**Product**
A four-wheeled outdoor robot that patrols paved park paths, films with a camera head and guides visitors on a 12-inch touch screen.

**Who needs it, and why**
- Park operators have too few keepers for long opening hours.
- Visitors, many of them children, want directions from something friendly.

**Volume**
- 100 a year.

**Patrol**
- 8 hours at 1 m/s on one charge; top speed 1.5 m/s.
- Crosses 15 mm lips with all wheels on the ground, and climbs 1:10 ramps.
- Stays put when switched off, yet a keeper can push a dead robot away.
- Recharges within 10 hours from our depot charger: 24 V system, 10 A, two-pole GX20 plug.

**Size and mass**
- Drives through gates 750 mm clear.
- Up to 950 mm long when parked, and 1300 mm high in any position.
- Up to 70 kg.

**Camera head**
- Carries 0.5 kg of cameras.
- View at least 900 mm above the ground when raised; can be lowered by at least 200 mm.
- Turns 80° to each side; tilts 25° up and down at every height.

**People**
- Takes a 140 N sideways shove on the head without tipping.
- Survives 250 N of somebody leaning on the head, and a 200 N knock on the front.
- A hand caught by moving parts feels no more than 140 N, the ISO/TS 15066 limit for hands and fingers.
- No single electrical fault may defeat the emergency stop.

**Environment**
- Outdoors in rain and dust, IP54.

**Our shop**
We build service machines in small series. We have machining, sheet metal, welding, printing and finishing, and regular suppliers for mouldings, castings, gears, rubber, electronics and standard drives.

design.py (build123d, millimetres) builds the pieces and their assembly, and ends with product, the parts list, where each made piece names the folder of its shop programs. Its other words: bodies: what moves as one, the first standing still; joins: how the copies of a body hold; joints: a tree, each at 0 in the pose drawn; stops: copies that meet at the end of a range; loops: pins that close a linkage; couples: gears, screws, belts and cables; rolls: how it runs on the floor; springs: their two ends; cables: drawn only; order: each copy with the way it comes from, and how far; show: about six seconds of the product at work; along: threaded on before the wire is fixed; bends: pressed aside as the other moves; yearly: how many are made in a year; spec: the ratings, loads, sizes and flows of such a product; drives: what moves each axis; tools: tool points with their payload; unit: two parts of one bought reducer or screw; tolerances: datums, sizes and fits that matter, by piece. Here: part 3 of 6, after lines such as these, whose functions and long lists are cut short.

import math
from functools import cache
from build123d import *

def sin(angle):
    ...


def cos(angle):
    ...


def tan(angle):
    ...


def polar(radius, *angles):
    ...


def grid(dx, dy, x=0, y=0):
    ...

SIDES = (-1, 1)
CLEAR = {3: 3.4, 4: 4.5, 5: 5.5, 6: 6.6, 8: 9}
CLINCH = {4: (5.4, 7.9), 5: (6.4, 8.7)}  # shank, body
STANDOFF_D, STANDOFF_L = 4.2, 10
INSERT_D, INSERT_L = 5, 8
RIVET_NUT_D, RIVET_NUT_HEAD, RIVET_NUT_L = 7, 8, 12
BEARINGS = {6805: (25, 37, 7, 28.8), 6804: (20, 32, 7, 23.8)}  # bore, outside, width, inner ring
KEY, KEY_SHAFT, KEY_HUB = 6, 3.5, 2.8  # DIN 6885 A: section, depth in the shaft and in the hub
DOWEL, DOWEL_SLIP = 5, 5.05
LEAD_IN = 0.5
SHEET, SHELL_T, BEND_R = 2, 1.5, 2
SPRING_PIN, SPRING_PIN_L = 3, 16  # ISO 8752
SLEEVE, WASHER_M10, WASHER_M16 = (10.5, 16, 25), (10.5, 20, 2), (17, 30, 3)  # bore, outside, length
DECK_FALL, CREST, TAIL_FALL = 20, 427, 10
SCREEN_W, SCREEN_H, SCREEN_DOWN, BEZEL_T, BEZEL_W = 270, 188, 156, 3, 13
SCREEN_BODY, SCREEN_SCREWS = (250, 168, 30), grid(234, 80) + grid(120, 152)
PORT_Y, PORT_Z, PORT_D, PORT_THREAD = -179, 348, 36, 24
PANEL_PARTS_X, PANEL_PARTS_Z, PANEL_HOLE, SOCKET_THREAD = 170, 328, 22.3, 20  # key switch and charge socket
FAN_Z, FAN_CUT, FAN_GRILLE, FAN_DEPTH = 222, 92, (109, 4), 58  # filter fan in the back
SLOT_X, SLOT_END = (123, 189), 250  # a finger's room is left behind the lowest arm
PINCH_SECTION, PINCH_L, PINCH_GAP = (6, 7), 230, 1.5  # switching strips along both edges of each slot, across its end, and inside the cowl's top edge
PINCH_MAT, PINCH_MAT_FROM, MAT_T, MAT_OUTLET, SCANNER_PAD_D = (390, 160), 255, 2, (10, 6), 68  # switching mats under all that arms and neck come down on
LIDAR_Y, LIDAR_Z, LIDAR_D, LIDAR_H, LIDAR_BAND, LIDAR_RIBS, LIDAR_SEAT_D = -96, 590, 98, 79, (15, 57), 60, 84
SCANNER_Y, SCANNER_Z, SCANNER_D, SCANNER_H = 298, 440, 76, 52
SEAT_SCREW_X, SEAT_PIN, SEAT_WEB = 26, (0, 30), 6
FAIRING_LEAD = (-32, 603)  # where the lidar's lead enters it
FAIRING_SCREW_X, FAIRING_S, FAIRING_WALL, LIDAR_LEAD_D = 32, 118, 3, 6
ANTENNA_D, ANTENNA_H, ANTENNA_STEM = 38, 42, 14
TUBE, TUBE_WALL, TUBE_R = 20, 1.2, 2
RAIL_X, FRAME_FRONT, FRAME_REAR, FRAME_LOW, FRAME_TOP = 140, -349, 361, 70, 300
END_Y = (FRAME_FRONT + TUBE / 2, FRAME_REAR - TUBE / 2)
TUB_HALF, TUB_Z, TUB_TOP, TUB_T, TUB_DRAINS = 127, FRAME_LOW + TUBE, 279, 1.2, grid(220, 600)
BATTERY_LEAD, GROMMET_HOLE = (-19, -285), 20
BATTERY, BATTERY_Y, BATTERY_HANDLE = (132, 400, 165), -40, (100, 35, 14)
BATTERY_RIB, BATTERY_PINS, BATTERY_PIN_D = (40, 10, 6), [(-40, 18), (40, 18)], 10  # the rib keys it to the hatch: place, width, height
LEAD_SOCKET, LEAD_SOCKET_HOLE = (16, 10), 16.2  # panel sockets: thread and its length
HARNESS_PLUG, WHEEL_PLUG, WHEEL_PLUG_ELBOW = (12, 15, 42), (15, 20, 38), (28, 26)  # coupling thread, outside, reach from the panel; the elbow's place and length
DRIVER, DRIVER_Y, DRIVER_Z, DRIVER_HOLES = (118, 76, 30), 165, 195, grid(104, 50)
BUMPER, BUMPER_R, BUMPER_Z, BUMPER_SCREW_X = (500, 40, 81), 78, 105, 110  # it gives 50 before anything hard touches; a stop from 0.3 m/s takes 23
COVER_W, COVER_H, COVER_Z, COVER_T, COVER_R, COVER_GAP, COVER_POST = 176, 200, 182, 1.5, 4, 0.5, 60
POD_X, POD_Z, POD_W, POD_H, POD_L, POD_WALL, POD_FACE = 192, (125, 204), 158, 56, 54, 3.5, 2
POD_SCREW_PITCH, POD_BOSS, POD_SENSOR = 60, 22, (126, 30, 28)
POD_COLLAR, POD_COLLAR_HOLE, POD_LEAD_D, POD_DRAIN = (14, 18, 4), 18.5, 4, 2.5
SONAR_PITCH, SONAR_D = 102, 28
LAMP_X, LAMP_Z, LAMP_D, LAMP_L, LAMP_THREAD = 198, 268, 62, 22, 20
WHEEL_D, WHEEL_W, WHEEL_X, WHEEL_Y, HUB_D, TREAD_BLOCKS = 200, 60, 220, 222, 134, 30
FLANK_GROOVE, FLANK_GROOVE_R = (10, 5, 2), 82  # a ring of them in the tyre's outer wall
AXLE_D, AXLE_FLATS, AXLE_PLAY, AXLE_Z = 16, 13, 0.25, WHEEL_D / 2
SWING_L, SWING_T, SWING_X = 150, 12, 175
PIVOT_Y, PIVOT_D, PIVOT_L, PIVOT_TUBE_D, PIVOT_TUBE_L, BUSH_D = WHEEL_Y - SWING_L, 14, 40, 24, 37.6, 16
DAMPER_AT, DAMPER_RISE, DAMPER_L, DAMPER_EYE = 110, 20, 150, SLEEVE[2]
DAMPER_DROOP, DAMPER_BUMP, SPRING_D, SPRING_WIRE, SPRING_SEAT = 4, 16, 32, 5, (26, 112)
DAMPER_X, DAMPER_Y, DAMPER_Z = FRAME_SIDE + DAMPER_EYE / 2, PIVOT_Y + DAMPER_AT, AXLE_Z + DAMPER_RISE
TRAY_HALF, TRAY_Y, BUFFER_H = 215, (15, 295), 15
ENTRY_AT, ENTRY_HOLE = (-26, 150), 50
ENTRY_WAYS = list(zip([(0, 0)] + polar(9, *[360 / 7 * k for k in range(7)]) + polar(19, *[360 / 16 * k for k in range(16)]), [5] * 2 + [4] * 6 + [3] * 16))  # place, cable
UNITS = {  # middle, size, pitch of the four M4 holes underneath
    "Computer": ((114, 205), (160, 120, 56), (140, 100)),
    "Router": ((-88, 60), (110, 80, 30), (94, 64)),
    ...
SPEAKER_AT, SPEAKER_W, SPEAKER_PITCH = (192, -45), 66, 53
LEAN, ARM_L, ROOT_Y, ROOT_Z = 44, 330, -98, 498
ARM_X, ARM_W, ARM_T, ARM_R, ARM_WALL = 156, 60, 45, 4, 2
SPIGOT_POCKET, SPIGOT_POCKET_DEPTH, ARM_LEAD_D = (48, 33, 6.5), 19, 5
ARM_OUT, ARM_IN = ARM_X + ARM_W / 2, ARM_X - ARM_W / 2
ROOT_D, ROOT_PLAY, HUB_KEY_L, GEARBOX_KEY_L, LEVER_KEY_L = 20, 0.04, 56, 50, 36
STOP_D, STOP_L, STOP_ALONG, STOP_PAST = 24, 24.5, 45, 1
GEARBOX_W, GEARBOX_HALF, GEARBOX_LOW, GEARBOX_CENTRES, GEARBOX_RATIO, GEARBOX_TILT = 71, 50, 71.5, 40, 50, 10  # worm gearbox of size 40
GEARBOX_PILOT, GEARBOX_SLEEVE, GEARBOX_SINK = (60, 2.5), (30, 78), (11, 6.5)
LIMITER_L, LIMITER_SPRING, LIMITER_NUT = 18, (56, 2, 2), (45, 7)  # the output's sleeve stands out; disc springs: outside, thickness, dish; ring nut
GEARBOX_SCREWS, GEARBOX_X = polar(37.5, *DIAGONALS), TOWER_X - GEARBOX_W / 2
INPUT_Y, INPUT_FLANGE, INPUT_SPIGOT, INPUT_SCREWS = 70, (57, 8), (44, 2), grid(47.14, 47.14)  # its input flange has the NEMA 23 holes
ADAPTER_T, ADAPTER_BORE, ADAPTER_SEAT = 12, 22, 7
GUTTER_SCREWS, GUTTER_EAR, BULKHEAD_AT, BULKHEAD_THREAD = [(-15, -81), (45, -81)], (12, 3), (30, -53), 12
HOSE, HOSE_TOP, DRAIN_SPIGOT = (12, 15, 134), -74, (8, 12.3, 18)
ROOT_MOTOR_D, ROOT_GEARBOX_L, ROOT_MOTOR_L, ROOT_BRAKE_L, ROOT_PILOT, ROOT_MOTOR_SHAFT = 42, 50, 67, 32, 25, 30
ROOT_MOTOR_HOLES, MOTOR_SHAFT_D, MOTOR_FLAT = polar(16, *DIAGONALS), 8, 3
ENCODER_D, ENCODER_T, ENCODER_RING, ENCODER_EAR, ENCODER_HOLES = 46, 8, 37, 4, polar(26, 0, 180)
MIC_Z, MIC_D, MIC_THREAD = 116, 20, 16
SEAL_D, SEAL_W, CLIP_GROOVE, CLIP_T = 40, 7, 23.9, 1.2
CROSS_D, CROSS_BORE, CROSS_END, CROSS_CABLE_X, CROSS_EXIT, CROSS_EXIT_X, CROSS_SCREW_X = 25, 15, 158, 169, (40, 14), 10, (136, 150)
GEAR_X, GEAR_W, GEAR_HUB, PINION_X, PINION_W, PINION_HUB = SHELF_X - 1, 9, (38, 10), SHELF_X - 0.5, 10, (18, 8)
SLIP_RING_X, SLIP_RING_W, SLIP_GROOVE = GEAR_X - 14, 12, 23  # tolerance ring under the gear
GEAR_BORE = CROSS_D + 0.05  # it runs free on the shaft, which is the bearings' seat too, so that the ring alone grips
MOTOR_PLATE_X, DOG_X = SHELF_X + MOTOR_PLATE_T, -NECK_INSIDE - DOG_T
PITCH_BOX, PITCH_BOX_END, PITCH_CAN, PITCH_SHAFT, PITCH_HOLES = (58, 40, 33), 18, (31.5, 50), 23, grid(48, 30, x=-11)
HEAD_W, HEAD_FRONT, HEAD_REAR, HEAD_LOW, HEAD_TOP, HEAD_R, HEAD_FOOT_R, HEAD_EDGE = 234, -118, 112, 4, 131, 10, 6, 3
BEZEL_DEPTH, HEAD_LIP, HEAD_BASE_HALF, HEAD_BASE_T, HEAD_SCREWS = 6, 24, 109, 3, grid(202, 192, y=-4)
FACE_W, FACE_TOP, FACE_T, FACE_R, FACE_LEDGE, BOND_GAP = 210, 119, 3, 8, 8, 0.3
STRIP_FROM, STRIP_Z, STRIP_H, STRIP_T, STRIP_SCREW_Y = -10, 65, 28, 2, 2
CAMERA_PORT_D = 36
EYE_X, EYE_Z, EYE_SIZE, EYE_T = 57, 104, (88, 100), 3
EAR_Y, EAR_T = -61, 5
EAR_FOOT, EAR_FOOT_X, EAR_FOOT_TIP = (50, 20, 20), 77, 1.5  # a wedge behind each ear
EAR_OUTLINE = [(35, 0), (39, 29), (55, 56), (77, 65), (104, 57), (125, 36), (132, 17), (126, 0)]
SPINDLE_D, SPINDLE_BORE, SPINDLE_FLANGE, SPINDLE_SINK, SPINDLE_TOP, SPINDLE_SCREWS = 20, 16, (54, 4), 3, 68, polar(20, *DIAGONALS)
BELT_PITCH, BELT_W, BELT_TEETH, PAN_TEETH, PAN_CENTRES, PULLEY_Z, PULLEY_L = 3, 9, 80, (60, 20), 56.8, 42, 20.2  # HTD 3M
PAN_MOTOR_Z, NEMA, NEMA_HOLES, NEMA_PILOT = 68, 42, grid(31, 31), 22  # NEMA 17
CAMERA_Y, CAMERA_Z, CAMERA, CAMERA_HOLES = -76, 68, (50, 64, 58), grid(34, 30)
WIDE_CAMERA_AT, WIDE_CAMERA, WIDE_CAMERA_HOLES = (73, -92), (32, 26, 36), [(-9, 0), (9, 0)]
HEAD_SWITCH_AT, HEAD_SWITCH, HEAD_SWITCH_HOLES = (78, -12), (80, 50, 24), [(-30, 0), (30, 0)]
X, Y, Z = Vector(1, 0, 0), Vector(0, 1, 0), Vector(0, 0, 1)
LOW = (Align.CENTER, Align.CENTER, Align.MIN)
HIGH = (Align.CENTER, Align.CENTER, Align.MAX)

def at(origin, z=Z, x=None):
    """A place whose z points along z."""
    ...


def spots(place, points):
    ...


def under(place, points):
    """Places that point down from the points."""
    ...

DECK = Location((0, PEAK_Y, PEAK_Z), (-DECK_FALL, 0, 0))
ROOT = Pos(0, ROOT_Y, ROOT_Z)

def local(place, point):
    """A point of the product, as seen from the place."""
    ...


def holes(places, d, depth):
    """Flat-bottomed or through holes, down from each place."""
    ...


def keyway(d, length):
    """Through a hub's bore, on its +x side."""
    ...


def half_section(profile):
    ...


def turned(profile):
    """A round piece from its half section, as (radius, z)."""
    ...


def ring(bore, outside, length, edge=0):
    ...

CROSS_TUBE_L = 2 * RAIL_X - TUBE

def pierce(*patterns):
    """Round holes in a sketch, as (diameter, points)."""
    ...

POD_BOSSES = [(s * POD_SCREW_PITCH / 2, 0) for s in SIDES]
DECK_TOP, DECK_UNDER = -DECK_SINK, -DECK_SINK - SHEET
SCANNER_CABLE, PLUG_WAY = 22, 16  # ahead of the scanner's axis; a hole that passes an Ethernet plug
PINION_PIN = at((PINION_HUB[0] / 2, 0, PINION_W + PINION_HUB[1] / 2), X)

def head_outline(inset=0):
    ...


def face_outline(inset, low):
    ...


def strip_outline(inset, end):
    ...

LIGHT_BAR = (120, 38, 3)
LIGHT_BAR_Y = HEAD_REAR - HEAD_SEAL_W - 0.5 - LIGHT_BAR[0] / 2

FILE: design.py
@cache
def make_head_hood():
    with BuildPart() as hood:
        for inset, mode in ((0, Mode.ADD), (SHEET, Mode.SUBTRACT)):
            extrude(Pos(0, HEAD_REAR, 0) * head_outline(inset), amount=HEAD_REAR - HEAD_FRONT - BEZEL_DEPTH, dir=-Y, mode=mode)
        with Locations((0, 0, HEAD_LOW)):
            Box(HEAD_W - 2 * HEAD_LIP, 2 * (HEAD_REAR - HEAD_FRONT), SHEET, align=LOW, mode=Mode.SUBTRACT)
        holes(under(Pos(0, 0, HEAD_LOW), HEAD_SCREWS), CLEAR[4], SHEET)
        extrude(strip_outline(0, HEAD_REAR + 1), amount=HEAD_W, both=True, mode=Mode.SUBTRACT)
    return hood.part


def bezel_opening():
    with BuildSketch(Plane.XZ) as opening:
        with Locations((0, (HEAD_LOW + FACE_TOP) / 2)):
            RectangleRounded(FACE_W - 2 * FACE_LEDGE, FACE_TOP - HEAD_LOW - 2 * FACE_LEDGE, FACE_R)
    return opening.sketch


@cache
def make_head_bezel():  # welded to the hood and dressed flush
    with BuildPart() as bezel:
        extrude(head_outline(), amount=BEZEL_DEPTH, dir=Y)
        fillet(bezel.edges().group_by(Axis.Y)[0], HEAD_EDGE)
        extrude(face_outline(0, 0), amount=FACE_T, dir=Y, mode=Mode.SUBTRACT)
        extrude(bezel_opening(), amount=BEZEL_DEPTH, dir=Y, mode=Mode.SUBTRACT)
    return bezel.part


@cache
def make_face_window():
    with BuildPart() as window:
        extrude(face_outline(BOND_GAP, HEAD_LOW), amount=FACE_T, dir=Y)
        holes([at((0, 0, CAMERA_Z), -Y)], CAMERA_PORT_D + 0.2, FACE_T)
    return window.part


@cache
def make_camera_window():
    with BuildPart() as window:
        Cylinder(CAMERA_PORT_D / 2, FACE_T, align=LOW)
    return window.part


@cache
def make_side_strip():
    with BuildPart() as strip:
        extrude(strip_outline(BOND_GAP, HEAD_REAR - 1), amount=STRIP_T, dir=X)
        holes([at((STRIP_T, STRIP_SCREW_Y, STRIP_Z), X)], CLEAR[3], STRIP_T)
    return strip.part


@cache
def make_eye():  # eyes and ears are of firm foam, which bends under a hand
    with BuildPart() as eye:
        with BuildSketch():
            Ellipse(EYE_SIZE[0] / 2, EYE_SIZE[1] / 2)
        extrude(amount=EYE_T)
    return eye.part


@cache
def make_ear():
    with BuildPart() as ear:
        with BuildSketch():
            with BuildLine():
                Spline(*EAR_OUTLINE)
                Line(EAR_OUTLINE[-1], EAR_OUTLINE[0])
            make_face()
        extrude(amount=EAR_T / 2, both=True)
    return ear.part


@cache
def make_ear_foot():  # bonded onto the closed roof; the ear is bonded to its upright face
    width, length, rise = EAR_FOOT
    with BuildPart() as foot:
        with BuildSketch(Plane.YZ):
            Polygon((0, 0), (length, 0), (length, EAR_FOOT_TIP), (EAR_FOOT_TIP, rise), (0, rise), align=None)
        extrude(amount=width / 2, both=True)
    return foot.part


# ==== Standard parts
CAP_HEADS = {3: (5.5, 3), 4: (7, 4), 5: (8.5, 5), 6: (10, 6), 8: (13, 8), 10: (16, 10)}  # ISO 4762
BUTTON_HEADS = {3: (5.7, 1.65), 4: (7.6, 2.2), 5: (9.5, 2.75)}  # ISO 7380
HEX_KEYS = {3: 2, 4: 2.5, 5: 3, 6: 4, 8: 5, 10: 6}
RING_NUT_RIM, RING_NUT_H = 3.5, 3.5
END_WASHER = (8.4, 30, 1.5)


def hexagon(flats, z=0):
    with BuildSketch(Plane.XY.offset(z)) as section:
        RegularPolygon(flats / 2, 6, major_radius=False)
    return section.sketch


def socket_screw(profile, key, depth):
    with BuildPart() as screw:
        revolve(half_section(profile), axis=Axis.Z)
        extrude(hexagon(key, profile[-1][1]), amount=-depth, mode=Mode.SUBTRACT)
    return screw.part


def shank(m, length):
    return [(0, -length), (0.39 * m, -length), (m / 2, 0.12 * m - length)]


@cache
def make_cap_screw(m, length):
    d, h = CAP_HEADS[m]
    return socket_screw(shank(m, length) + [(m / 2, 0), (d / 2, 0), (d / 2, 0.9 * h), (0.45 * d, h), (0, h)], HEX_KEYS[m] + m / 6, h / 2)


@cache
def make_button_screw(m, length):
    d, h = BUTTON_HEADS[m]
    return socket_screw(shank(m, length) + [(m / 2, 0), (d / 2, 0), (d / 2, 0.15 * h), (0.41 * d, 0.6 * h), (0.22 * d, h), (0, h)], HEX_KEYS[m], 0.7 * h)


@cache
def make_sunk_screw(m, length):
    return socket_screw(shank(m, length) + [(m / 2, -0.62 * m), (1.12 * m, 0), (0, 0)], HEX_KEYS[m], 0.45 * m)


@cache
def make_set_screw(m, length):
    return socket_screw(shank(m, length) + [(m / 2, 0), (0, 0)], m / 2, length / 2)


@cache
def make_hexagon_nut(m, flats, h):
    with BuildPart() as nut:
        extrude(hexagon(flats), amount=h)
        holes([Pos(0, 0, h)], m, h)
    return nut.part


@cache
def make_ring_nut(m):
    with BuildPart() as nut:
        add(ring(m, m + 2 * RING_NUT_RIM, RING_NUT_H))
        with PolarLocations(m / 2 + RING_NUT_RIM, 4):
            Box(3, 3, RING_NUT_H, align=LOW, mode=Mode.SUBTRACT)
    return nut.part


@cache
def make_washer(bore, outside, thickness):
    return ring(bore, outside, thickness)


@cache
def make_dowel(length):
    r = DOWEL / 2
    return turned([(0, 0), (r - 0.2, 0), (r, 0.8), (r, length - 0.8), (r - 0.2, length), (0, length)])


@cache
def make_key(length):
    with BuildPart() as key:
        with BuildSketch():
            SlotOverall(length, KEY)
        extrude(amount=KEY)
    return key.part


@cache
def make_clinch_nut(m):
    neck, body = CLINCH[m]
    return turned([(m / 2, -0.9), (neck / 2, -0.9), (neck / 2, 0), (body / 2, 0), (body / 2, 2), (m / 2, 2)])


@cache
def make_rivet_nut():  # its countersunk head lies flush
    r, head = RIVET_NUT_D / 2, RIVET_NUT_HEAD / 2
    return turned([(2.5, -RIVET_NUT_L), (r, -RIVET_NUT_L), (r, r - head), (head, 0), (2.5, 0)])


@cache
def make_board_standoff():
    return ring(3, STANDOFF_D, STANDOFF_L)


@cache
def make_insert():
    return turned([(2, -INSERT_L), (INSERT_D / 2, -INSERT_L), (INSERT_D / 2, 0), (2, 0)])


@cache
def make_spring_pin():
    with BuildPart() as pin:
        Cylinder(SPRING_PIN / 2, SPRING_PIN_L)
        chamfer(pin.edges().filter_by(GeomType.CIRCLE), 0.3)
        Cylinder(SPRING_PIN / 2 - 0.6, SPRING_PIN_L, mode=Mode.SUBTRACT)
        Box(0.36, SPRING_PIN, SPRING_PIN_L, align=(Align.CENTER, Align.MAX, Align.CENTER), mode=Mode.SUBTRACT)
    return pin.part


@cache
def make_tolerance_ring():  # a waved strip, drawn as the gear squeezes it
    strip, waves, trough, crest = 0.3, 20, SLIP_GROOVE / 2, GEAR_BORE / 2 + 0.02
    with BuildPart() as band:
        for low, high, share, mode in ((trough + strip, crest, 0.6, Mode.ADD), (trough, crest - strip, 0.44, Mode.SUBTRACT)):
            with BuildSketch() as waved:
                with PolarLocations(0, waves):
                    Rectangle(high, share * math.tau * trough / waves, align=(Align.MIN, Align.CENTER))
                Circle(high, mode=Mode.INTERSECT)
                Circle(low)
            extrude(waved.sketch, amount=SLIP_RING_W, mode=mode)
        Box(CROSS_D, 2.6, SLIP_RING_W, align=(Align.MIN, Align.CENTER, Align.MIN), mode=Mode.SUBTRACT)
    return band.part


@cache
def make_pod_plug():  # split, to go round the lead; z = 0 at the collar's end
    r, lead = POD_COLLAR[0] / 2 + 0.75, POD_LEAD_D / 2
    return turned([(lead, -6), (r - 1, -6), (r, -5), (r, 0), (r + 1, 0), (r + 1, 2), (lead, 2)])


@cache
def make_cover_post():
    with BuildPart() as post:
        extrude(hexagon(8), amount=COVER_POST)
        Cylinder(2.5, 8, align=HIGH)
        holes([Pos(0, 0, COVER_POST)], 5, 12)
    return post.part


@cache
def make_inner_ring(number):
    bore, _, width, race = BEARINGS[number]
    return ring(bore, race, width)


@cache
def make_outer_ring(number):
    _, outside, width, race = BEARINGS[number]
    return turned([(race / 2 + 0.05, 0.3), (outside / 2 - 2, 0.3), (outside / 2 - 2, 0), (outside / 2, 0), (outside / 2, width), (outside / 2 - 2, width),
                   (outside / 2 - 2, width - 0.3), (race / 2 + 0.05, width - 0.3)])


@cache
def make_bush():
    r = PIVOT_D / 2 + 0.02
    return turned([(r, -11), (BUSH_D / 2 - 0.2, -11), (BUSH_D / 2, -10.4), (BUSH_D / 2, 0), (11, 0), (11, 1), (r + 0.6, 1), (r, 0.4)])

@cache
def make_shaft_seal():
    r, rim = CROSS_D / 2, SEAL_D / 2
    return turned([(rim - 0.5, 0), (rim, 0.7), (rim, SEAL_W), (r + 1.5, SEAL_W), (r + 1.4, 5), (r, 2), (r + 1.6, 0.4), (r + 2.5, 1), (r + 2.1, 5), (rim - 2, 5), (rim - 2, 0)])


@cache
def make_circlip():
    with BuildPart() as clip:
        with BuildSketch():
            with Locations((0, 0.6)):
                Circle(CLIP_GROOVE / 2 + 2.4)
            with Locations((0, -CLIP_GROOVE / 2 - 1)):
                RectangleRounded(12, 5.5, 1)
            Circle(CLIP_GROOVE / 2, mode=Mode.SUBTRACT)
            Rectangle(4.2, CLIP_GROOVE, align=(Align.CENTER, Align.MAX), mode=Mode.SUBTRACT)
            pierce((2, [(s * 4.1, -13.7) for s in SIDES]))
        extrude(amount=CLIP_T)
    return clip.part


COUPLING_Z = (4, 13)  # a plug's nut on its socket: from, to


@cache
def make_lead_socket(plug):  # z = 0 on the panel
    r, (start, end) = plug[0] / 2, COUPLING_Z
    with BuildPart() as socket:
        extrude(hexagon(19), amount=start - 1)
        Cylinder(r, end, align=LOW)
        Cylinder(LEAD_SOCKET[0] / 2, LEAD_SOCKET[1], align=HIGH)
    return socket.part


@cache
def make_lead_plug(plug):
    (coupling, outside, reach), (start, end) = plug, COUPLING_Z
    r = outside / 2
    return turned([(0, end), (coupling / 2, end), (coupling / 2, start), (r, start), (r, end + 4), (r - 1, end + 5), (r - 1, reach - 2), (r - 3, reach), (0, reach)])


WHEEL_PLUG_OUTLET = at((WHEEL_PLUG_ELBOW[1], 0, WHEEL_PLUG_ELBOW[0]), X)


@cache
def make_wheel_plug():  # its elbow points to +x
    with BuildPart() as plug:
        add(make_lead_plug(WHEEL_PLUG))
        with Locations(WHEEL_PLUG_OUTLET):
            Cylinder(6, WHEEL_PLUG_ELBOW[1], align=HIGH)
    return plug.part


CLIP, CLIP_LEAD = (10, 12, 4.5), 3


@cache
def make_cable_clip():  # z = 0 on the sheet; the lead runs along x
    with BuildPart() as clip:
        Box(*CLIP, align=LOW)
        with Locations((0, -CLIP_LEAD / 2, CLIP[2] / 2)):
            Box(CLIP[0], CLIP[1], CLIP_LEAD, align=(Align.CENTER, Align.MIN, Align.CENTER), mode=Mode.SUBTRACT)
    return clip.part


def grommet_for(bore, hole=GROMMET_HOLE, panel=SHEET):
    r = hole / 2
    return turned([(bore / 2, -2), (r + 1, -2), (r + 1, 0), (r, 0), (r, panel), (r + 3, panel), (r + 2, panel + 2), (bore / 2, panel + 2)])


@cache
def make_fairing_grommet():  # split, to go round the lidar's lead
    return grommet_for(LIDAR_LEAD_D, PLUG_WAY, FAIRING_WALL)


@cache
def make_grommet():
    return grommet_for(HOSE[1])


@cache
def make_arm_grommet():  # split, to go round the cordset; it keeps the gutter's spray out of arm and neck
    return grommet_for(ARM_LEAD_D)


@cache
def make_cable_entry():  # split, so that it closes round leads that have their plugs on; it snaps into its hole
    r = ENTRY_HOLE / 2
    with BuildPart() as entry:
        revolve(half_section([(0, -3), (r, -3), (r + 1, 0), (r, 0), (r, SHEET), (r + 2.5, SHEET), (r + 2, SHEET + 3), (0, SHEET + 3)]), axis=Axis.Z)
        for (x, y), d in ENTRY_WAYS:
            holes([Pos(x, y, SHEET + 3)], d, SHEET + 6)
    return entry.part


@cache
def make_buffer_plates():
    with BuildPart() as plates:
        add(turned([(0, -10), (2, -10), (2, 0), (7.2, 0), (7.2, 1.5), (0, 1.5)]))
        add(turned([(0, BUFFER_H - 6), (3, BUFFER_H - 6), (3, BUFFER_H - 1.5), (7.2, BUFFER_H - 1.5), (7.2, BUFFER_H), (2, BUFFER_H), (2, BUFFER_H - 5), (0, BUFFER_H - 5)]))
    return plates.part


@cache
def make_buffer_rubber():
    return turned([(0, 1.5), (7.5, 1.5), (7.5, BUFFER_H - 1.5), (3, BUFFER_H - 1.5), (3, BUFFER_H - 6), (0, BUFFER_H - 6)])


@cache
def make_stop_sleeve():
    return ring(SLEEVE[1] + 0.2, STOP_D, STOP_L, 0.5)


# ==== Bought units
SWING_OUT = SWING_X + SWING_T
WHEEL_GAP = WHEEL_X - WHEEL_W / 2 - SWING_OUT
HUB_FACE = WHEEL_GAP + WHEEL_W - 2
HUB_SCREWS = polar(HUB_D / 2 - 13, *range(30, 390, 60))
AXLE_END, AXLE_SHOULDER, AXLE_NUT, STATOR = 33, 30, (24, 16), (108, 16, 48)
BRAKE_D, BRAKE_FACE, BRAKE_LEVER, WHEEL_OUTLET = 100, WHEEL_GAP + 1, (44, 92), Pos(30, 0, -8)
SOCKET, SOCKET_RISE = (10, 8), 5


@cache
def make_wheel_stator():  # z = 0 at the axle's shoulder; the brake's cover carries the lead's outlet and the release lever, on +x
    (d, start, end), (pivot, tip) = STATOR, BRAKE_LEVER
    r = AXLE_D / 2
    with BuildPart() as stator:
        revolve(half_section([(0, -AXLE_END), (r - 1, -AXLE_END), (r, 1 - AXLE_END), (r, 0), (AXLE_SHOULDER / 2, 0), (AXLE_SHOULDER / 2, BRAKE_FACE), (BRAKE_D / 2, BRAKE_FACE),
                              (BRAKE_D / 2, start), (d / 2, start), (d / 2, end), (r, end), (r, end + 8), (0, end + 8)]), axis=Axis.Z)
        with Locations(*[(s * (AXLE_FLATS / 2 + r), 0, 0) for s in SIDES]):
            Box(AXLE_D, 2 * AXLE_D, AXLE_END, align=HIGH, mode=Mode.SUBTRACT)
        with Locations(WHEEL_OUTLET):
            Cylinder(5, BRAKE_FACE - WHEEL_OUTLET.position.Z, align=LOW)
        with Locations((pivot, 0, 0)):
            Cylinder(4, BRAKE_FACE, align=LOW)
        with BuildSketch():
            with Locations(((pivot + tip) / 2, 0)):
                SlotCenterToCenter(tip - pivot, 12)
        extrude(amount=-4)
    return stator.part


@cache
def make_wheel_hub():
    d, start, end = STATOR
    r, mouth, rim = AXLE_D / 2 + 0.03, BRAKE_D / 2 + 0.03, HUB_D / 2
    with BuildPart() as hub:
        revolve(half_section([(mouth, BRAKE_FACE), (rim, WHEEL_GAP + 2), (rim, HUB_FACE), (rim - 4, HUB_FACE + 1), (rim - 6, HUB_FACE - 1), (rim - 20, HUB_FACE - 1), (24, HUB_FACE + 2),
                              (0, HUB_FACE + 2), (0, end + 8.1), (r, end + 8.1), (r, end + 1), (d / 2 + 0.5, end + 1), (d / 2 + 0.5, start - 0.1), (mouth, start - 0.1)]), axis=Axis.Z)
    return hub.part


@cache
def make_wheel_trim():  # the cover's screw heads and centre cap
    with BuildPart() as trim:
        with Locations(*spots(Pos(0, 0, HUB_FACE - 1), HUB_SCREWS)):
            add(turned([(0, 0), (4.5, 0), (4.5, 1.5), (3.5, 2.5), (1.5, 2.5), (1.5, 1), (0, 1)]))
        add(turned([(0, HUB_FACE + 2), (14, HUB_FACE + 2), (12, HUB_FACE + 4), (0, HUB_FACE + 4)]))
    return trim.part


@cache
def make_tyre():
    with BuildPart() as tyre:
        with BuildSketch(Plane.XZ) as section:
            with Locations((HUB_D / 2, WHEEL_GAP)):
                Rectangle((WHEEL_D - HUB_D) / 2, WHEEL_W, align=(Align.MIN, Align.MIN))
            fillet(section.vertices().group_by(Axis.X)[-1], 12)
        revolve(axis=Axis.Z)
        for s, start in ((-1, 0), (1, 180 / TREAD_BLOCKS)):
            with Locations((0, 0, WHEEL_GAP + WHEEL_W / 2 + s * (WHEEL_W / 4 + 4))), PolarLocations(WHEEL_D / 2, TREAD_BLOCKS, start):
                Box(12, 6, WHEEL_W / 2, mode=Mode.SUBTRACT)
        with Locations((0, 0, WHEEL_GAP + WHEEL_W)), PolarLocations(FLANK_GROOVE_R, TREAD_BLOCKS):
            Box(*FLANK_GROOVE, align=HIGH, mode=Mode.SUBTRACT)
    return tyre.part


DAMPER_TUBE, DAMPER_ROD, PISTON = (20, 16, 62), 8, (80, 8)  # outside, bore, mouth; rod; underside and height


def damper_eye(z):
    with Locations((0, 0, z)):
        Cylinder(SLEEVE[1] / 2 + 4, DAMPER_EYE - 0.2, rotation=(0, 90, 0))
        Cylinder(SLEEVE[1] / 2 + 0.03, DAMPER_EYE, rotation=(0, 90, 0), mode=Mode.SUBTRACT)


@cache
def make_damper_body():  # z = 0 at the lower eye
    (outside, bore, mouth), (piston, h), top = DAMPER_TUBE, PISTON, SPRING_SEAT[1]
    low, high, r = piston - DAMPER_DROOP, piston + h + DAMPER_BUMP, DAMPER_ROD / 2 + 0.03
    with BuildPart() as body:
        revolve(half_section([(r, mouth), (outside / 2, mouth), (outside / 2, top), (SPRING_D / 2 + 1, top), (SPRING_D / 2 + 1, top + 5), (outside / 2, top + 5), (outside / 2, DAMPER_L - 18),
                              (6, DAMPER_L - 14), (6, DAMPER_L - 6), (0, DAMPER_L - 6), (0, high), (bore / 2, high), (bore / 2, low), (r, low)]), axis=Axis.Z)
        damper_eye(DAMPER_L)
    return body.part


@cache
def make_damper_rod():
    (piston, h), low, r, spigot = PISTON, SPRING_SEAT[0], DAMPER_TUBE[1] / 2 - 0.03, SPRING_D / 2 - SPRING_WIRE - 0.5
    with BuildPart() as rod:
        revolve(half_section([(0, 6), (6, 6), (6, low - 6), (SPRING_D / 2 + 1, low - 3), (SPRING_D / 2 + 1, low), (spigot, low), (spigot, low + 4), (DAMPER_ROD / 2, low + 4),
                              (DAMPER_ROD / 2, piston), (r, piston), (r, piston + h), (0, piston + h)]), axis=Axis.Z)
        damper_eye(0)
    return rod.part


@cache
def make_damper_spring():  # its coils are drawn as a plain tube
    return ring(SPRING_D - 2 * SPRING_WIRE, SPRING_D, SPRING_SEAT[1] - SPRING_SEAT[0])


@cache
def make_bump_rubber():  # takes the last 6 of the stroke
    return ring(DAMPER_ROD, DAMPER_TUBE[0] - 2, DAMPER_TUBE[2] - SPRING_SEAT[0] - 4 - DAMPER_BUMP + 6, 1)


def sockets(places):
    """Keyed sockets that stand on a unit."""
    with Locations(*places):
        Box(*SOCKET, SOCKET_RISE, align=LOW)
    with Locations(*[place * Pos(0, 0, SOCKET_RISE) for place in places]):
        Box(SOCKET[0] - 3, SOCKET[1] - 3, 1, align=HIGH, mode=Mode.SUBTRACT)


def socket_row(size, count):
    return [((k - (count - 1) / 2) * (SOCKET[0] + 3), 8 - size[1] / 2) for k in range(count)]


def cased_unit(size, screws, count, fins=False, plugs=None):
    with BuildPart() as unit:
        with BuildSketch():
            RectangleRounded(*size[:2], 3)
        extrude(amount=size[2])
        holes(under(Location(), screws), 4, 9)
        sockets(plugs or spots(Pos(0, 0, size[2]), socket_row(size, count)))
        if fins:
            with Locations((0, 18 - size[1] / 2, size[2])), GridLocations(12, 0, size[0] // 12 - 1, 1):
                Box(7, size[1], 6, align=(Align.CENTER, Align.MIN, Align.MAX), mode=Mode.SUBTRACT)
    return unit.part


UNIT_SOCKETS = {"Computer": 12, "Router": 4, "Inertial unit": 1, "Converter": 7, "Contactor": 3, "Fuse block": 8}


@cache
def make_unit(name):
    _, size, pitch = UNITS[name]
    return cased_unit(size, grid(*pitch), UNIT_SOCKETS[name], name in ("Computer", "Converter"))


DRIVER_SOCKETS = [at((16 * k, -DRIVER[1] / 2, DRIVER[2] / 2), -Y) for k in range(-3, 4)]  # on its top edge, clear of the battery's way


@cache
def make_wheel_driver():
    return cased_unit(DRIVER, DRIVER_HOLES, len(DRIVER_SOCKETS), fins=True, plugs=DRIVER_SOCKETS)


@cache
def make_head_switch():
    return cased_unit(HEAD_SWITCH, HEAD_SWITCH_HOLES, 4)


BATTERY_SOCKETS = [at((s * BATTERY_LEAD[0], -BATTERY[1] / 2, BATTERY[2] - 25), -Y) for s in SIDES]  # charge and load, behind the hatch


@cache
def make_battery():
    (width, length, h), (rib_x, rib_w, rib_h), (grip, reach, bar) = BATTERY, BATTERY_RIB, BATTERY_HANDLE
    with BuildPart() as battery:
        Box(*BATTERY, align=LOW)
        chamfer(battery.faces().sort_by(Axis.Y)[-1].edges(), 5)
        chamfer(battery.edges().filter_by(Axis.Y), 3)
        with Locations((rib_x, -5, h)):
            Box(rib_w, length - 10, rib_h, align=LOW)
        with Locations(*[at((x, length / 2, z), Y) for x, z in BATTERY_PINS]):
            add(turned([(0, 0), (BATTERY_PIN_D / 2 - 0.2, 0), (BATTERY_PIN_D / 2 - 0.2, 4), (2, 12), (0, 12)]))
        sockets(BATTERY_SOCKETS)
        with BuildSketch(Plane.XY.offset(h / 2)):  # handle
            with Locations((0, -length / 2)):
                RectangleRounded(grip, 2 * reach, 14)
                RectangleRounded(grip - 20, 2 * reach - 20, 6, mode=Mode.SUBTRACT)
        extrude(amount=bar / 2, both=True)
    return battery.part


@cache
def make_bumper():
    length, h, depth = BUMPER
    with BuildPart() as bumper:
        with BuildSketch(Plane.XZ) as plan:
            Rectangle(length, depth, align=(Align.CENTER, Align.MIN))
            fillet(plan.vertices().group_by(Axis.Y)[-1], BUMPER_R)
        extrude(amount=h / 2, both=True)
        fillet(bumper.edges().filter_by(lambda e: abs(e.center().Y) > h / 2 - 0.01 and e.center().Z > 0.01), h / 4)
        holes(under(Location(), [(s * BUMPER_SCREW_X, 0) for s in SIDES]), 5, 11)
    return bumper.part


def pod_sensor(lenses, d, reach):
    with BuildPart() as sensor:
        with BuildSketch():
            RectangleRounded(*POD_SENSOR[:2], 8)
        extrude(amount=POD_SENSOR[2])
        with Locations(*[(x, 0, POD_SENSOR[2] - 4) for x in lenses]):
            Cylinder(d / 2, reach + 4, align=LOW)
        holes([Pos(x, 0, POD_SENSOR[2] + reach) for x in lenses], d - 6, 0.6)
        holes(under(Location(), POD_BOSSES), 4, 8)
        sockets([Rot(180, 0, 0)])
    return sensor.part


@cache
def make_twin_sonar():
    return pod_sensor([s * SONAR_PITCH / 2 for s in SIDES], SONAR_D, POD_L - POD_BOSS - POD_SENSOR[2] + 0.5)


@cache
def make_depth_camera():
    return pod_sensor((-38, 0, 38), 16, 1.5)


def panel_unit(front, thread, length, depth=0):
    """A head given as (radius, z), on a threaded barrel with its terminals behind."""
    r = thread / 2
    behind = [(0, -depth), (r - 1.5, -depth), (r - 1.5, -length)] if depth else [(0, -length)]
    return turned(behind + [(r, -length), (r, 0)] + front)


LAMP_STEM, PORT_L, MIC_L, SWITCH_THREAD, SWITCH_L, SWITCH_DEPTH, CHARGE_L = 12, 20, 12, 22, 13, 42, 16
PORT_SOCKET, FAN_SOCKET = at((0, 0, -PORT_L), -Z), at((0, 0, -FAN_DEPTH), -Z)


@cache
def make_lamp():
    r = LAMP_D / 2
    return panel_unit([(r - 6, 0), (r, 8), (r, LAMP_L), (r - 5, LAMP_L), (r - 5, LAMP_L - 4), (0, LAMP_L - 4)], LAMP_THREAD, LAMP_STEM)


@cache
def make_lamp_lens():
    r = LAMP_D / 2 - 5
    with BuildPart() as lens:
        with BuildSketch(Plane.XZ):
            with BuildLine():
                Polyline((0, LAMP_L + 3), (0, LAMP_L - 4), (r, LAMP_L - 4), (r, LAMP_L - 1))
                TangentArc((0, LAMP_L + 3), (r, LAMP_L - 1), tangent=(1, 0))
            make_face()
        revolve(axis=Axis.Z)
    return lens.part


@cache
def make_flank_sonar():
    r = PORT_D / 2
    with BuildPart() as sonar:
        add(panel_unit([(r, 0), (r, 1.2), (r - 1, 2), (r - 4, 2), (r - 4, 1), (0, 1)], PORT_THREAD, PORT_L))
        sockets([PORT_SOCKET])
    return sonar.part


@cache
def make_microphone():
    r = MIC_D / 2
    return panel_unit([(r, 0), (r, 1), (r - 1, 1.6), (r - 3, 1.6), (r - 3, 0.6), (0, 0.6)], MIC_THREAD, MIC_L)


@cache
def make_stop_button():  # 22 mm
    return panel_unit([(14.75, 0), (14.75, 11), (8, 11), (8, 20), (0, 20)], SWITCH_THREAD, SWITCH_L, SWITCH_DEPTH)


@cache
def make_stop_mushroom():
    with BuildPart() as head:
        revolve(half_section([(0, 20), (12, 20), (20, 28), (20, 39), (0, 39)]), axis=Axis.Z)
        fillet(head.edges().filter_by(GeomType.CIRCLE).sort_by(Axis.Z)[-1], 6)
    return head.part


@cache
def make_key_switch():  # 22 mm
    with BuildPart() as switch:
        add(panel_unit([(14.5, 0), (14.5, 5), (12, 8), (0, 8)], SWITCH_THREAD, SWITCH_L, SWITCH_DEPTH))
        with Locations((0, 0, 8)):
            Box(2, 9, 6, align=HIGH, mode=Mode.SUBTRACT)
    return switch.part


@cache
def make_charge_socket():  # GX20
    with BuildPart() as socket:
        add(panel_unit([(12, 0), (12, 2), (10, 2), (10, 8), (8, 8), (8, -2), (0, -2)], SOCKET_THREAD, CHARGE_L))
        with Locations((-3.5, 0, -2), (3.5, 0, -2)):
            Cylinder(1.25, 7, align=LOW)
    return socket.part


BULKHEAD_L = (11, 10, 18)  # ahead of the wall; thread; behind the wall


@cache
def make_bulkhead():  # M8 on both sides
    ahead, thread_l, behind = BULKHEAD_L
    return panel_unit([(8, 0), (8, 3), (4, 3), (4, ahead), (0, ahead)], BULKHEAD_THREAD, thread_l, behind)


@cache
def make_socket_cap():
    return turned([(9.8, 2), (11.5, 2), (11.5, 9), (10.5, 10), (0, 10), (0, 8), (9.8, 8)])


SPEAKER_FLANGE, SPEAKER_H = 7, 36


@cache
def make_speaker():  # its mouth lies on z = 0
    with BuildPart() as speaker:
        with BuildSketch():
            RectangleRounded(SPEAKER_W, SPEAKER_W, 6)
            pierce((4, grid(SPEAKER_PITCH, SPEAKER_PITCH)))
        extrude(amount=SPEAKER_FLANGE)
        add(turned([(0, 0), (30, 0), (30, SPEAKER_FLANGE), (18, 22), (22.5, 22), (22.5, SPEAKER_H), (0, SPEAKER_H)]))
        Cone(28, 9, 16, align=LOW, mode=Mode.SUBTRACT)
    return speaker.part


@cache
def make_fan():  # z = 0 on the shell; its grille opens from outside, for the filter mat
    (grille, proud), body = FAN_GRILLE, FAN_CUT - 0.4
    with BuildPart() as fan:
        with BuildSketch():
            RectangleRounded(grille, grille, 4)
        extrude(amount=proud)
        with Locations((0, 0, proud)), GridLocations(0, 9, 1, 9):  # louvres
            Box(body - 8, 5, proud - 1, align=HIGH, mode=Mode.SUBTRACT)
        with BuildSketch():
            RectangleRounded(body, body, 2)
        extrude(amount=-FAN_DEPTH / 2)
        with Locations((0, 0, -SHELL_T)), GridLocations(0, body / 2, 1, 2):  # barbs
            Box(FAN_CUT + 1, 10, 3, align=HIGH)
        with BuildSketch(Plane.XY.offset(-FAN_DEPTH / 2)):
            RectangleRounded(80, 80, 4)
            Circle(38, mode=Mode.SUBTRACT)
            Circle(17)
        extrude(amount=-FAN_DEPTH / 2)
        sockets([FAN_SOCKET])
    return fan.part


@cache
def make_screen():  # the back of its bezel lies on z = 0
    with BuildPart() as screen:
        with BuildSketch():
            RectangleRounded(SCREEN_W, SCREEN_H, 5)
        extrude(amount=BEZEL_T)
        chamfer(screen.edges().group_by(Axis.Z)[-1], 1)
        with Locations((0, 0, BEZEL_T)):
            Box(SCREEN_W - 2 * BEZEL_W, SCREEN_H - 2 * BEZEL_W, BEZEL_T - 1, align=HIGH, mode=Mode.SUBTRACT)
        with BuildSketch():
            RectangleRounded(*SCREEN_BODY[:2], 3)
        extrude(amount=-SCREEN_BODY[2])
        holes(under(Pos(0, 0, -SCREEN_BODY[2]), SCREEN_SCREWS), 4, 9)
        sockets(SCREEN_SOCKETS)
    return screen.part


SCREEN_SOCKETS = [at((s * 8, -50, -SCREEN_BODY[2]), -Z) for s in SIDES]  # video and touch; supply


@cache
def make_screen_glass():
    with BuildPart() as glass:
        with Locations((0, 0, 1)):
            Box(SCREEN_W - 2 * BEZEL_W - 2.4, SCREEN_H - 2 * BEZEL_W - 2.4, 1, align=LOW)
    return glass.part


def sensor_foot():
    holes([Rot(180, 0, 0)], 6, 10)
    holes(under(Location(), [SEAT_PIN]), DOWEL + 0.1, 4)


LIDAR_OUTLET = at((FAIRING_LEAD[0], 40, 10), (0, cos(25), sin(25)))


@cache
def make_lidar():
    r, (low, high) = LIDAR_D / 2, LIDAR_BAND
    with BuildPart() as lidar:
        revolve(half_section([(0, 0), (r - 1, 0), (r, 1), (r, low), (r - 3, low), (r - 3, high), (r, high), (r, LIDAR_H - 4), (r - 3, LIDAR_H), (r - 11, LIDAR_H),
                              (r - 11, LIDAR_H - 1), (0, LIDAR_H - 1)]), axis=Axis.Z)
        with Locations((0, 0, high)), PolarLocations(r, LIDAR_RIBS):
            Box(2, 1.8, 10, align=LOW, mode=Mode.SUBTRACT)
        with Locations(LIDAR_OUTLET):
            Cylinder(5, 11, align=HIGH)
        sensor_foot()
    return lidar.part


@cache
def make_lidar_window():
    r, (low, high) = LIDAR_D / 2, LIDAR_BAND
    with BuildPart() as window:
        add(turned([(r - 3, low), (r - 0.5, low), (r - 0.5, high), (r - 3, high)]))
        add(turned([(0, LIDAR_H - 1), (r - 11, LIDAR_H - 1), (r - 11, LIDAR_H), (0, LIDAR_H)]))
    return window.part


@cache
def make_scanner():
    r = SCANNER_D / 2
    with BuildPart() as scanner:
        revolve(half_section([(0, 0), (r, 0), (r, 20), (r - 2, 21), (r - 2, SCANNER_H - 12), (r, SCANNER_H - 11), (r, SCANNER_H - 3), (r - 3, SCANNER_H), (0, SCANNER_H)]), axis=Axis.Z)
        with Locations(at((*polar(r, 135)[0], 9), (-1, 1, 0), Z)):
            add(turned([(0, -6), (8, -6), (8, 1), (5, 4), (0, 4)]))
        sensor_foot()
    return scanner.part


ANTENNA_STEM_L = 24


@cache
def make_antenna():
    r = ANTENNA_D / 2
    return turned([(0, -ANTENNA_STEM_L), (ANTENNA_STEM / 2, -ANTENNA_STEM_L), (ANTENNA_STEM / 2, 0), (r, 0), (r - 1.5, ANTENNA_H - 3), (r - 4, ANTENNA_H), (0, ANTENNA_H)])


ARM_IN_DECK = local(DECK, ROOT.position)
BRUSH_BACK, BRUSH_T, BRUSH_FROM, BRUSH_L = 10, 3, 4, 244
PINCH_END, END_STRIP_L = SLOT_END - PINCH_GAP, ARM_W + 2 * (PINCH_GAP + PINCH_SECTION[0])  # the strips stand over the slot's edges


@cache
def make_slot_brush(side):  # its bristles, which part round the arm, are drawn as one leaf
    slant = LEAN - DECK_FALL
    middle = ARM_IN_DECK.Y + (DECK_TOP + 1.5 - ARM_IN_DECK.Z) * tan(slant)
    length, width = BRUSH_L, SLOT_X[1] - ARM_IN
    with BuildPart() as brush:
        with Locations((side * (SLOT_X[1] + BRUSH_BACK / 2), BRUSH_FROM + length / 2, 0)):
            Box(BRUSH_BACK, length, BRUSH_T, align=LOW)
        with BuildSketch(Plane.XY.offset(0.8)):
            with Locations((side * (SLOT_X[1] - width / 2), BRUSH_FROM + length / 2)):
                Rectangle(width, length)
            with Locations((side * (SLOT_X[1] - width / 2), middle)):
                Rectangle(width, ARM_T / cos(slant) + 2, mode=Mode.SUBTRACT)
        extrude(amount=1.4)
    return brush.part


@cache
def make_pinch_strip(length):
    with BuildPart() as strip:
        Box(PINCH_SECTION[0], length, PINCH_SECTION[1], align=LOW)
        fillet(strip.edges().filter_by(Axis.Y).group_by(Axis.Z)[-1], 2.5)
    return strip.part


@cache
def make_pinch_mat():  # its lead leaves underneath, where its adhesive seals the deck's hole
    with BuildPart() as mat:
        with BuildSketch():
            RectangleRounded(*PINCH_MAT, 3)
        extrude(amount=MAT_T)
        Cylinder(MAT_OUTLET[0] / 2, MAT_OUTLET[1], align=HIGH)
    return mat.part


@cache
def make_scanner_pad():
    with BuildPart() as pad:
        Cylinder(SCANNER_PAD_D / 2, MAT_T, align=LOW)
    return pad.part


WORM_SHAFT, WORM_THREAD, WORM_WHEEL = (16, 39), (22, 40), (57, 20)  # inside the gearbox, drawn without their teeth


@cache
def make_gearbox_case():  # output on x, input toward +y
    (flange, flange_t), (spigot, spigot_l), (shaft, behind) = INPUT_FLANGE, INPUT_SPIGOT, WORM_SHAFT
    worm = at((0, 0, -GEARBOX_CENTRES), Y)
    with BuildPart() as case:
        with BuildSketch(Plane.YZ):
            with Locations((0, (GEARBOX_HALF - GEARBOX_LOW) / 2)):
                RectangleRounded(2 * GEARBOX_HALF, GEARBOX_HALF + GEARBOX_LOW, 12)
        extrude(amount=GEARBOX_W / 2, both=True)
        Cylinder(GEARBOX_PILOT[0] / 2, GEARBOX_W + 2 * GEARBOX_PILOT[1], rotation=(0, 90, 0))
        with Locations(worm):
            Cylinder(spigot / 2, INPUT_Y + spigot_l, align=LOW)
        with BuildSketch(Plane(worm).offset(INPUT_Y)):
            RectangleRounded(flange, flange, 3)
            pierce((5, INPUT_SCREWS))
        extrude(amount=-flange_t)
        holes(spots(at((GEARBOX_W / 2, 0, 0), X), GEARBOX_SCREWS), 6, 12)
        Cylinder(GEARBOX_SLEEVE[0] / 2 + 0.03, GEARBOX_SLEEVE[1], rotation=(0, 90, 0), mode=Mode.SUBTRACT)
        Cylinder(WORM_WHEEL[0] / 2 + 1, WORM_WHEEL[1] + 0.1, rotation=(0, 90, 0), mode=Mode.SUBTRACT)
        holes([worm * Pos(0, 0, INPUT_Y + spigot_l)], shaft + 0.06, INPUT_Y + spigot_l + behind + 1)
        with Locations(worm):
            Cylinder(WORM_THREAD[0] / 2 + 1, WORM_THREAD[1] + 0.1, mode=Mode.SUBTRACT)
    return case.part


@cache
def make_gearbox_output():
    d, length = GEARBOX_SLEEVE
    with BuildPart() as output:
        with Locations((0, 0, (length - WORM_WHEEL[1]) / 2)):
            add(ring(d, *WORM_WHEEL))
        with Locations((0, 0, -LIMITER_L)):
            add(ring(ROOT_D, d, length + LIMITER_L, LEAD_IN))
            keyway(ROOT_D, length + LIMITER_L)
    return output.part


@cache
def make_gearbox_limiter():  # a ring nut and two disc springs squeeze the worm wheel between the output's friction cones, which are not drawn
    r, (outside, t, dish), (nut, nut_h) = GEARBOX_SLEEVE[0] / 2, LIMITER_SPRING, LIMITER_NUT
    stack = 2 * (t + dish)
    with BuildPart() as limiter:
        revolve(half_section([(r, 0), (outside / 2, dish), (outside / 2, stack - dish), (r + 1, stack), (nut / 2, stack), (nut / 2, stack + nut_h), (r, stack + nut_h),
                              (r, stack - t), (outside / 2 - 1, stack / 2), (r, t)]), axis=Axis.Z)
        with Locations((0, 0, stack)), PolarLocations(nut / 2, 4):
            Box(4, 5, nut_h, align=LOW, mode=Mode.SUBTRACT)
    return limiter.part


@cache
def make_gearbox_input():  # hollow for the motor's D shaft
    (d, behind), mouth = WORM_SHAFT, Pos(0, 0, INPUT_Y + 1)
    with BuildPart() as worm:
        with Locations(mouth):
            Cylinder(d / 2, INPUT_Y + 1 + behind, align=HIGH)
        Cylinder(WORM_THREAD[0] / 2, WORM_THREAD[1])
        with BuildSketch(Plane(mouth)):
            Circle(MOTOR_SHAFT_D / 2 + 0.01)
            with Locations((MOTOR_FLAT + 0.02, 0)):
                Rectangle(d, d, align=(Align.MIN, Align.CENTER), mode=Mode.SUBTRACT)
        extrude(amount=ADAPTER_T - ROOT_MOTOR_SHAFT - 3, mode=Mode.SUBTRACT)
    return worm.part


SHAFT_IN_CASE = 10
PITCH_MOTOR_PIN = MOTOR_PLATE_X - PINION_X + PINION_PIN.position.Z


@cache
def make_motor_shaft(length, pin=None):  # z = 0 at the motor's face; its cross hole or flat looks to +x
    with BuildPart() as shaft:
        with Locations((0, 0, -SHAFT_IN_CASE)):
            Cylinder(MOTOR_SHAFT_D / 2 - 0.005, length + SHAFT_IN_CASE, align=LOW)
        chamfer(shaft.edges().group_by(Axis.Z)[-1], LEAD_IN)
        if pin:
            holes([at((MOTOR_SHAFT_D / 2, 0, pin), X)], SPRING_PIN, MOTOR_SHAFT_D)
        else:
            with Locations((MOTOR_FLAT, 0, length)):
                Box(MOTOR_SHAFT_D, MOTOR_SHAFT_D, length - 5, align=(Align.MIN, Align.CENTER, Align.MAX), mode=Mode.SUBTRACT)
        with Locations((0, 0, -SHAFT_IN_CASE)):
            Cylinder(MOTOR_SHAFT_D / 2 + 2, 4, align=LOW)
    return shaft.part


def shaft_room():
    holes([Pos(0, 0, 3)], MOTOR_SHAFT_D + 0.05, SHAFT_IN_CASE + 3)
    holes([Pos(0, 0, 4.05 - SHAFT_IN_CASE)], MOTOR_SHAFT_D + 4.5, 4.1)


ROOT_MOTOR_END = ROOT_GEARBOX_L + ROOT_MOTOR_L
ROOT_MOTOR_SOCKET = at((0, ROOT_MOTOR_D / 2 - 1, 12 - ROOT_MOTOR_END), Y, Z)
ROOT_BRAKE_SOCKET = at((0, ROOT_MOTOR_D / 2 - 1, -ROOT_MOTOR_END - ROOT_BRAKE_L / 2), Y, Z)


@cache
def make_arm_motor():
    r = ROOT_MOTOR_D / 2
    with BuildPart() as motor:
        revolve(half_section([(0, -ROOT_MOTOR_END), (r - 0.2, -ROOT_MOTOR_END), (r - 0.2, -ROOT_GEARBOX_L - 2), (r - 2, -ROOT_GEARBOX_L), (r, -ROOT_GEARBOX_L), (r, 0),
                              (ROOT_PILOT / 2, 0), (ROOT_PILOT / 2, 2.5), (0, 2.5)]), axis=Axis.Z)
        shaft_room()
        holes(spots(Location(), ROOT_MOTOR_HOLES), 4, 9)
        sockets([ROOT_MOTOR_SOCKET])
    return motor.part


@cache
def make_arm_brake():
    r, end = ROOT_MOTOR_D / 2, -ROOT_MOTOR_END - ROOT_BRAKE_L
    with BuildPart() as brake:
        revolve(half_section([(0, end), (r - 2, end), (r, end + 2), (r, -ROOT_MOTOR_END), (0, -ROOT_MOTOR_END)]), axis=Axis.Z)
        sockets([ROOT_BRAKE_SOCKET])
    return brake.part


PITCH_MOTOR_SOCKET = at((PITCH_BOX_END - PITCH_BOX[0] - PITCH_CAN[1] + 22, 0, -(PITCH_BOX[2] + PITCH_CAN[0]) / 2 + 1), -Z)


@cache
def make_pitch_motor():
    length, width, depth = PITCH_BOX
    with BuildPart() as motor:
        with BuildSketch():
            with Locations((PITCH_BOX_END - length / 2, 0)):
                RectangleRounded(length, width, 4)
        extrude(amount=-depth)
        with Locations(at((PITCH_BOX_END - length, 0, -depth / 2), -X)):
            Cylinder(PITCH_CAN[0] / 2, PITCH_CAN[1], align=LOW)
        Cylinder(6.5, 1, align=LOW)
        shaft_room()
        holes(spots(Location(), PITCH_HOLES), 4, 9)
        sockets([PITCH_MOTOR_SOCKET])
    return motor.part


PAN_MOTOR_L, PAN_GEARBOX_L, PAN_SHAFT = 52, 24, 24
PAN_MOTOR_SOCKET = at((-NEMA / 2, 0, 10 - PAN_MOTOR_L), -X)


@cache
def make_pan_motor():
    with BuildPart() as motor:
        Box(NEMA, NEMA, PAN_MOTOR_L, align=HIGH)
        chamfer(motor.edges().filter_by(Axis.Z), 4)
        with Locations((0, 0, -PAN_GEARBOX_L)):
            add(ring(NEMA - 4, 2 * NEMA, 1), mode=Mode.SUBTRACT)
        Cylinder(NEMA_PILOT / 2, 2, align=LOW)
        shaft_room()
        holes(spots(Location(), NEMA_HOLES), 3, 8)
        sockets([PAN_MOTOR_SOCKET])
    return motor.part


ENCODER_SOCKET = at((0, ENCODER_D / 2 - 1.5, ENCODER_T / 2 + 1), Y)


@cache
def make_encoder():
    with BuildPart() as encoder:
        with BuildSketch():
            SlotCenterToCenter(2 * ENCODER_HOLES[0][0], 9)
            pierce((CLEAR[3], ENCODER_HOLES))
        extrude(amount=ENCODER_EAR)
        Cylinder(ENCODER_D / 2, ENCODER_T, align=LOW)
        with Locations(ENCODER_SOCKET):
            Box(SOCKET[0], 6, SOCKET_RISE, align=LOW)
        Cylinder(ENCODER_RING / 2 + 0.3, ENCODER_T, align=LOW, mode=Mode.SUBTRACT)
    return encoder.part


@cache
def make_encoder_ring(bore):
    r, hub, inside = ENCODER_RING / 2, bore / 2 + 1.9, bore / 2 + 0.02
    return turned([(inside, 0), (hub, 0), (hub, 1), (r, 1), (r, ENCODER_T - 1), (hub, ENCODER_T - 1), (hub, ENCODER_T + 1), (inside, ENCODER_T + 1)])


PULLEY_HUB_L, PULLEY_FLANGE, BELT_LAND, BELT_BACK = 7.5, 1.2, 0.38, 0.8
PULLEYS = {60: (SPINDLE_D, 33, 61, 4), 20: (MOTOR_SHAFT_D, 14, 23, 3)}  # bore, hub, flange, set screw


def pitch_radius(teeth):
    return teeth * BELT_PITCH / math.tau


@cache
def make_pulley(teeth):
    bore, hub, flange, screw = PULLEYS[teeth]
    r, low, high = pitch_radius(teeth) - BELT_LAND, PULLEY_HUB_L + PULLEY_FLANGE, PULLEY_L - PULLEY_FLANGE
    with BuildPart() as pulley:
        revolve(half_section([(bore / 2, 0), (hub / 2, 0), (hub / 2, PULLEY_HUB_L), (flange / 2, PULLEY_HUB_L), (flange / 2, low), (r, low), (r, high), (flange / 2, high),
                              (flange / 2, PULLEY_L), (bore / 2, PULLEY_L)]), axis=Axis.Z)
        with Locations((0, 0, low)), PolarLocations(r - 0.3, teeth):
            Cylinder(0.98, high - low, align=LOW, mode=Mode.SUBTRACT)
        holes([at((hub / 2, 0, PULLEY_HUB_L / 2), X)], screw, hub / 2)
    return pulley.part

@cache
def make_belt():  # the large pulley stands at the origin, the small one on +x
    large, small = [pitch_radius(n) for n in PAN_TEETH]
    slope = math.degrees(math.asin((large - small) / PAN_CENTRES))
    wrap, run = math.radians(90 + slope) * large, PAN_CENTRES * cos(slope)

    def point(s, out):
        if s < wrap:
            return Vector(polar(large + out, 180 - math.degrees(s / large))[0])
        if s < wrap + run:
            return Vector(polar(large + out, 90 - slope)[0]) + Vector(polar(s - wrap, -slope)[0])
        return Vector(PAN_CENTRES, 0) + Vector(polar(small + out, 90 - slope - math.degrees((s - wrap - run) / small))[0])

    def loop(out):
        a, b = point(wrap, out), point(wrap + run, out)
        with BuildSketch() as outline:
            with BuildLine():
                Line(a, b)
                ThreePointArc(b, (PAN_CENTRES + small + out, 0), (b.X, -b.Y))
                Line((b.X, -b.Y), (a.X, -a.Y))
                ThreePointArc((a.X, -a.Y), (-large - out, 0), a)
            make_face()
        return outline.sketch

    teeth = [point(k * BELT_PITCH, -BELT_LAND - 0.3) for k in range(BELT_TEETH // 2 + 1)]
    with BuildPart() as belt:
        with BuildSketch():
            add(loop(BELT_BACK))
            add(loop(-BELT_LAND), mode=Mode.SUBTRACT)
            with Locations(*[(p.X, p.Y) for p in teeth], *[(p.X, -p.Y) for p in teeth[1:-1]]):
                Circle(0.8)
        extrude(amount=BELT_W / 2, both=True)
    return belt.part


def camera(size, screws, lens, lens_z, plugs=(0,)):
    with BuildPart() as piece:
        Box(*size, align=LOW)
        fillet(piece.edges().filter_by(Axis.Y), 3)
        front = at((0, -size[1] / 2, lens_z), -Y)
        with Locations(front):
            Cylinder(lens / 2, 3, align=LOW)
        holes([front * Pos(0, 0, 3)], lens - 5, 1.5)
        holes(under(Location(), screws), 4, 9)
        sockets([camera_socket(size, x) for x in plugs])
    return piece.part


def camera_socket(size, x=0):
    return Pos(x, size[1] / 2 - 8, size[2])


AUDIO_X, NETWORK_X = -12, 12  # the zoom camera's two sockets


@cache
def make_zoom_camera():
    return camera(CAMERA, CAMERA_HOLES, 42, CAMERA[2] / 2, (AUDIO_X, NETWORK_X))


@cache
def make_wide_camera():
    return camera(WIDE_CAMERA, WIDE_CAMERA_HOLES, 18, 22)


LIGHT_BAR_HOLE = Pos(STRIP_SCREW_Y - LIGHT_BAR_Y, 0, LIGHT_BAR[2])


@cache
def make_light_bar():
    with BuildPart() as bar:
        Box(*LIGHT_BAR, align=LOW)
        holes([LIGHT_BAR_HOLE], 3, LIGHT_BAR[2])
    return bar.part


# ==== Where each copy stands, how it is joined and when it goes in
PLACE, JOINS = {}, []


def put(name, places):
    """Stands copies of a piece at the places, and gives their names."""
    known = PLACE.setdefault(name, [])
    known += places
    return [f"{name}-{k + 1}" for k in range(len(known) - len(places), len(known))]


def place_of(copy):
    name, number = copy.rsplit("-", 1)
    return PLACE[name][int(number) - 1]


def xyz(vector):
    return [round(v, 5) for v in vector]


def join(kind, copies, hosts):
    """The copies are dealt out evenly among the hosts."""
    JOINS.extend([copy, hosts[k * len(hosts) // len(copies)], kind] for k, copy in enumerate(copies))


def step(copies, way=Z, travel=60):
    return [{"put": copies, "from": xyz(way), "travel": travel}]


def steered(copies, *moves):
    return [{"put": copies, "path": [xyz(move) for move in moves]}]


def axial(copies, travel=45, sign=1):
    """Steps in which each copy comes along its own axis."""
    ways = {}
    for copy in copies:
        ways.setdefault(tuple(xyz(Plane(place_of(copy)).z_dir * sign)), []).append(copy)
    return [s for way, together in ways.items() for s in step(together, way, travel)]


def first(copies):
    return [{"put": copies}]


def group(name, steps, way=Z, travel=60, path=None):
    return [{"group": name, "steps": steps}] + (steered(["@" + name], *path) if path else step(["@" + name], way, travel))


def copies_in(steps):
    return [copy for s in steps for copy in (copies_in(s["steps"]) if "group" in s else s["put"]) if copy[0] != "@"]


def screws(kind, m, length, places):
    return put(f"{kind} screw M{m}x{length}", places)


def set_in(name, places, hosts, kind="press"):
    """Stands copies, and joins them to their hosts."""
    copies = put(name, places)
    join(kind, copies, hosts)
    return copies


def bearing(number, place, shaft, housing):  # the inner ring is only a push fit, held endwise by shoulder, spacer or circlip
    return set_in(f"Bearing {number} inner ring", [place], shaft) + set_in(f"Bearing {number} outer ring", [place], housing)


def lifted(places, rise):
    return [place * Pos(0, 0, rise) for place in places]


def flipped(places, rise=0):
    return [place * Pos(0, 0, rise) * Rot(180, 0, 0) for place in places]


def sleeved_screws(places):
    """Steps in which an M10 screw clamps a steel sleeve to the face at each place, so that the sleeve takes the bending."""
    washers = lifted(places, SLEEVE[2])
    return axial(put("Steel sleeve", places)) + axial(put("Washer M10", washers)) + axial(screws("Cap", 10, 40, lifted(washers, WASHER_M10[2])))



# ---- Frame
LOW_Z, TOP_Z = FRAME_LOW + TUBE / 2, FRAME_TOP - TUBE / 2
lower_rails = put("Lower rail", [at((s * RAIL_X, FRAME_FRONT, LOW_Z), Y) for s in SIDES])
upper_rails = put("Upper rail", [at((s * RAIL_X, FRAME_FRONT, TOP_Z), Y, -X) for s in SIDES])
lower_cross = put("Cross tube", [at((-CROSS_TUBE_L / 2, y, LOW_Z), X) for y in (END_Y[0], 0, END_Y[1])])
upper_cross = put("Cross tube", [at((-CROSS_TUBE_L / 2, y, TOP_Z), X) for y in END_Y])
end_posts = put("End post", [at((s * RAIL_X, y, TUB_Z), Z, X * way) for s in SIDES for y, way in zip(END_Y, SIDES)])
pivot_blocks = put("Pivot block", [at((sx * RAIL_X, sy * PIVOT_Y, AXLE_Z), Z, -X * sx) for sx in SIDES for sy in SIDES])
mid_posts = put("Mid post", [Pos(sx * RAIL_X, sy * PIVOT_Y, TUB_Z + TUBE) for sx in SIDES for sy in SIDES])
damper_blocks = put("Damper block", [Pos(sx * RAIL_X, sy * DAMPER_Y, DAMPER_Z + DAMPER_L) for sx in SIDES for sy in SIDES])
for copies, hosts in ((end_posts, lower_rails), (end_posts, upper_rails), (pivot_blocks, lower_rails), (mid_posts, pivot_blocks), (mid_posts, upper_rails), (damper_blocks, upper_rails),
                      (lower_cross * 2, lower_rails), (upper_cross * 2, upper_rails)):
    join("weld", copies, hosts)
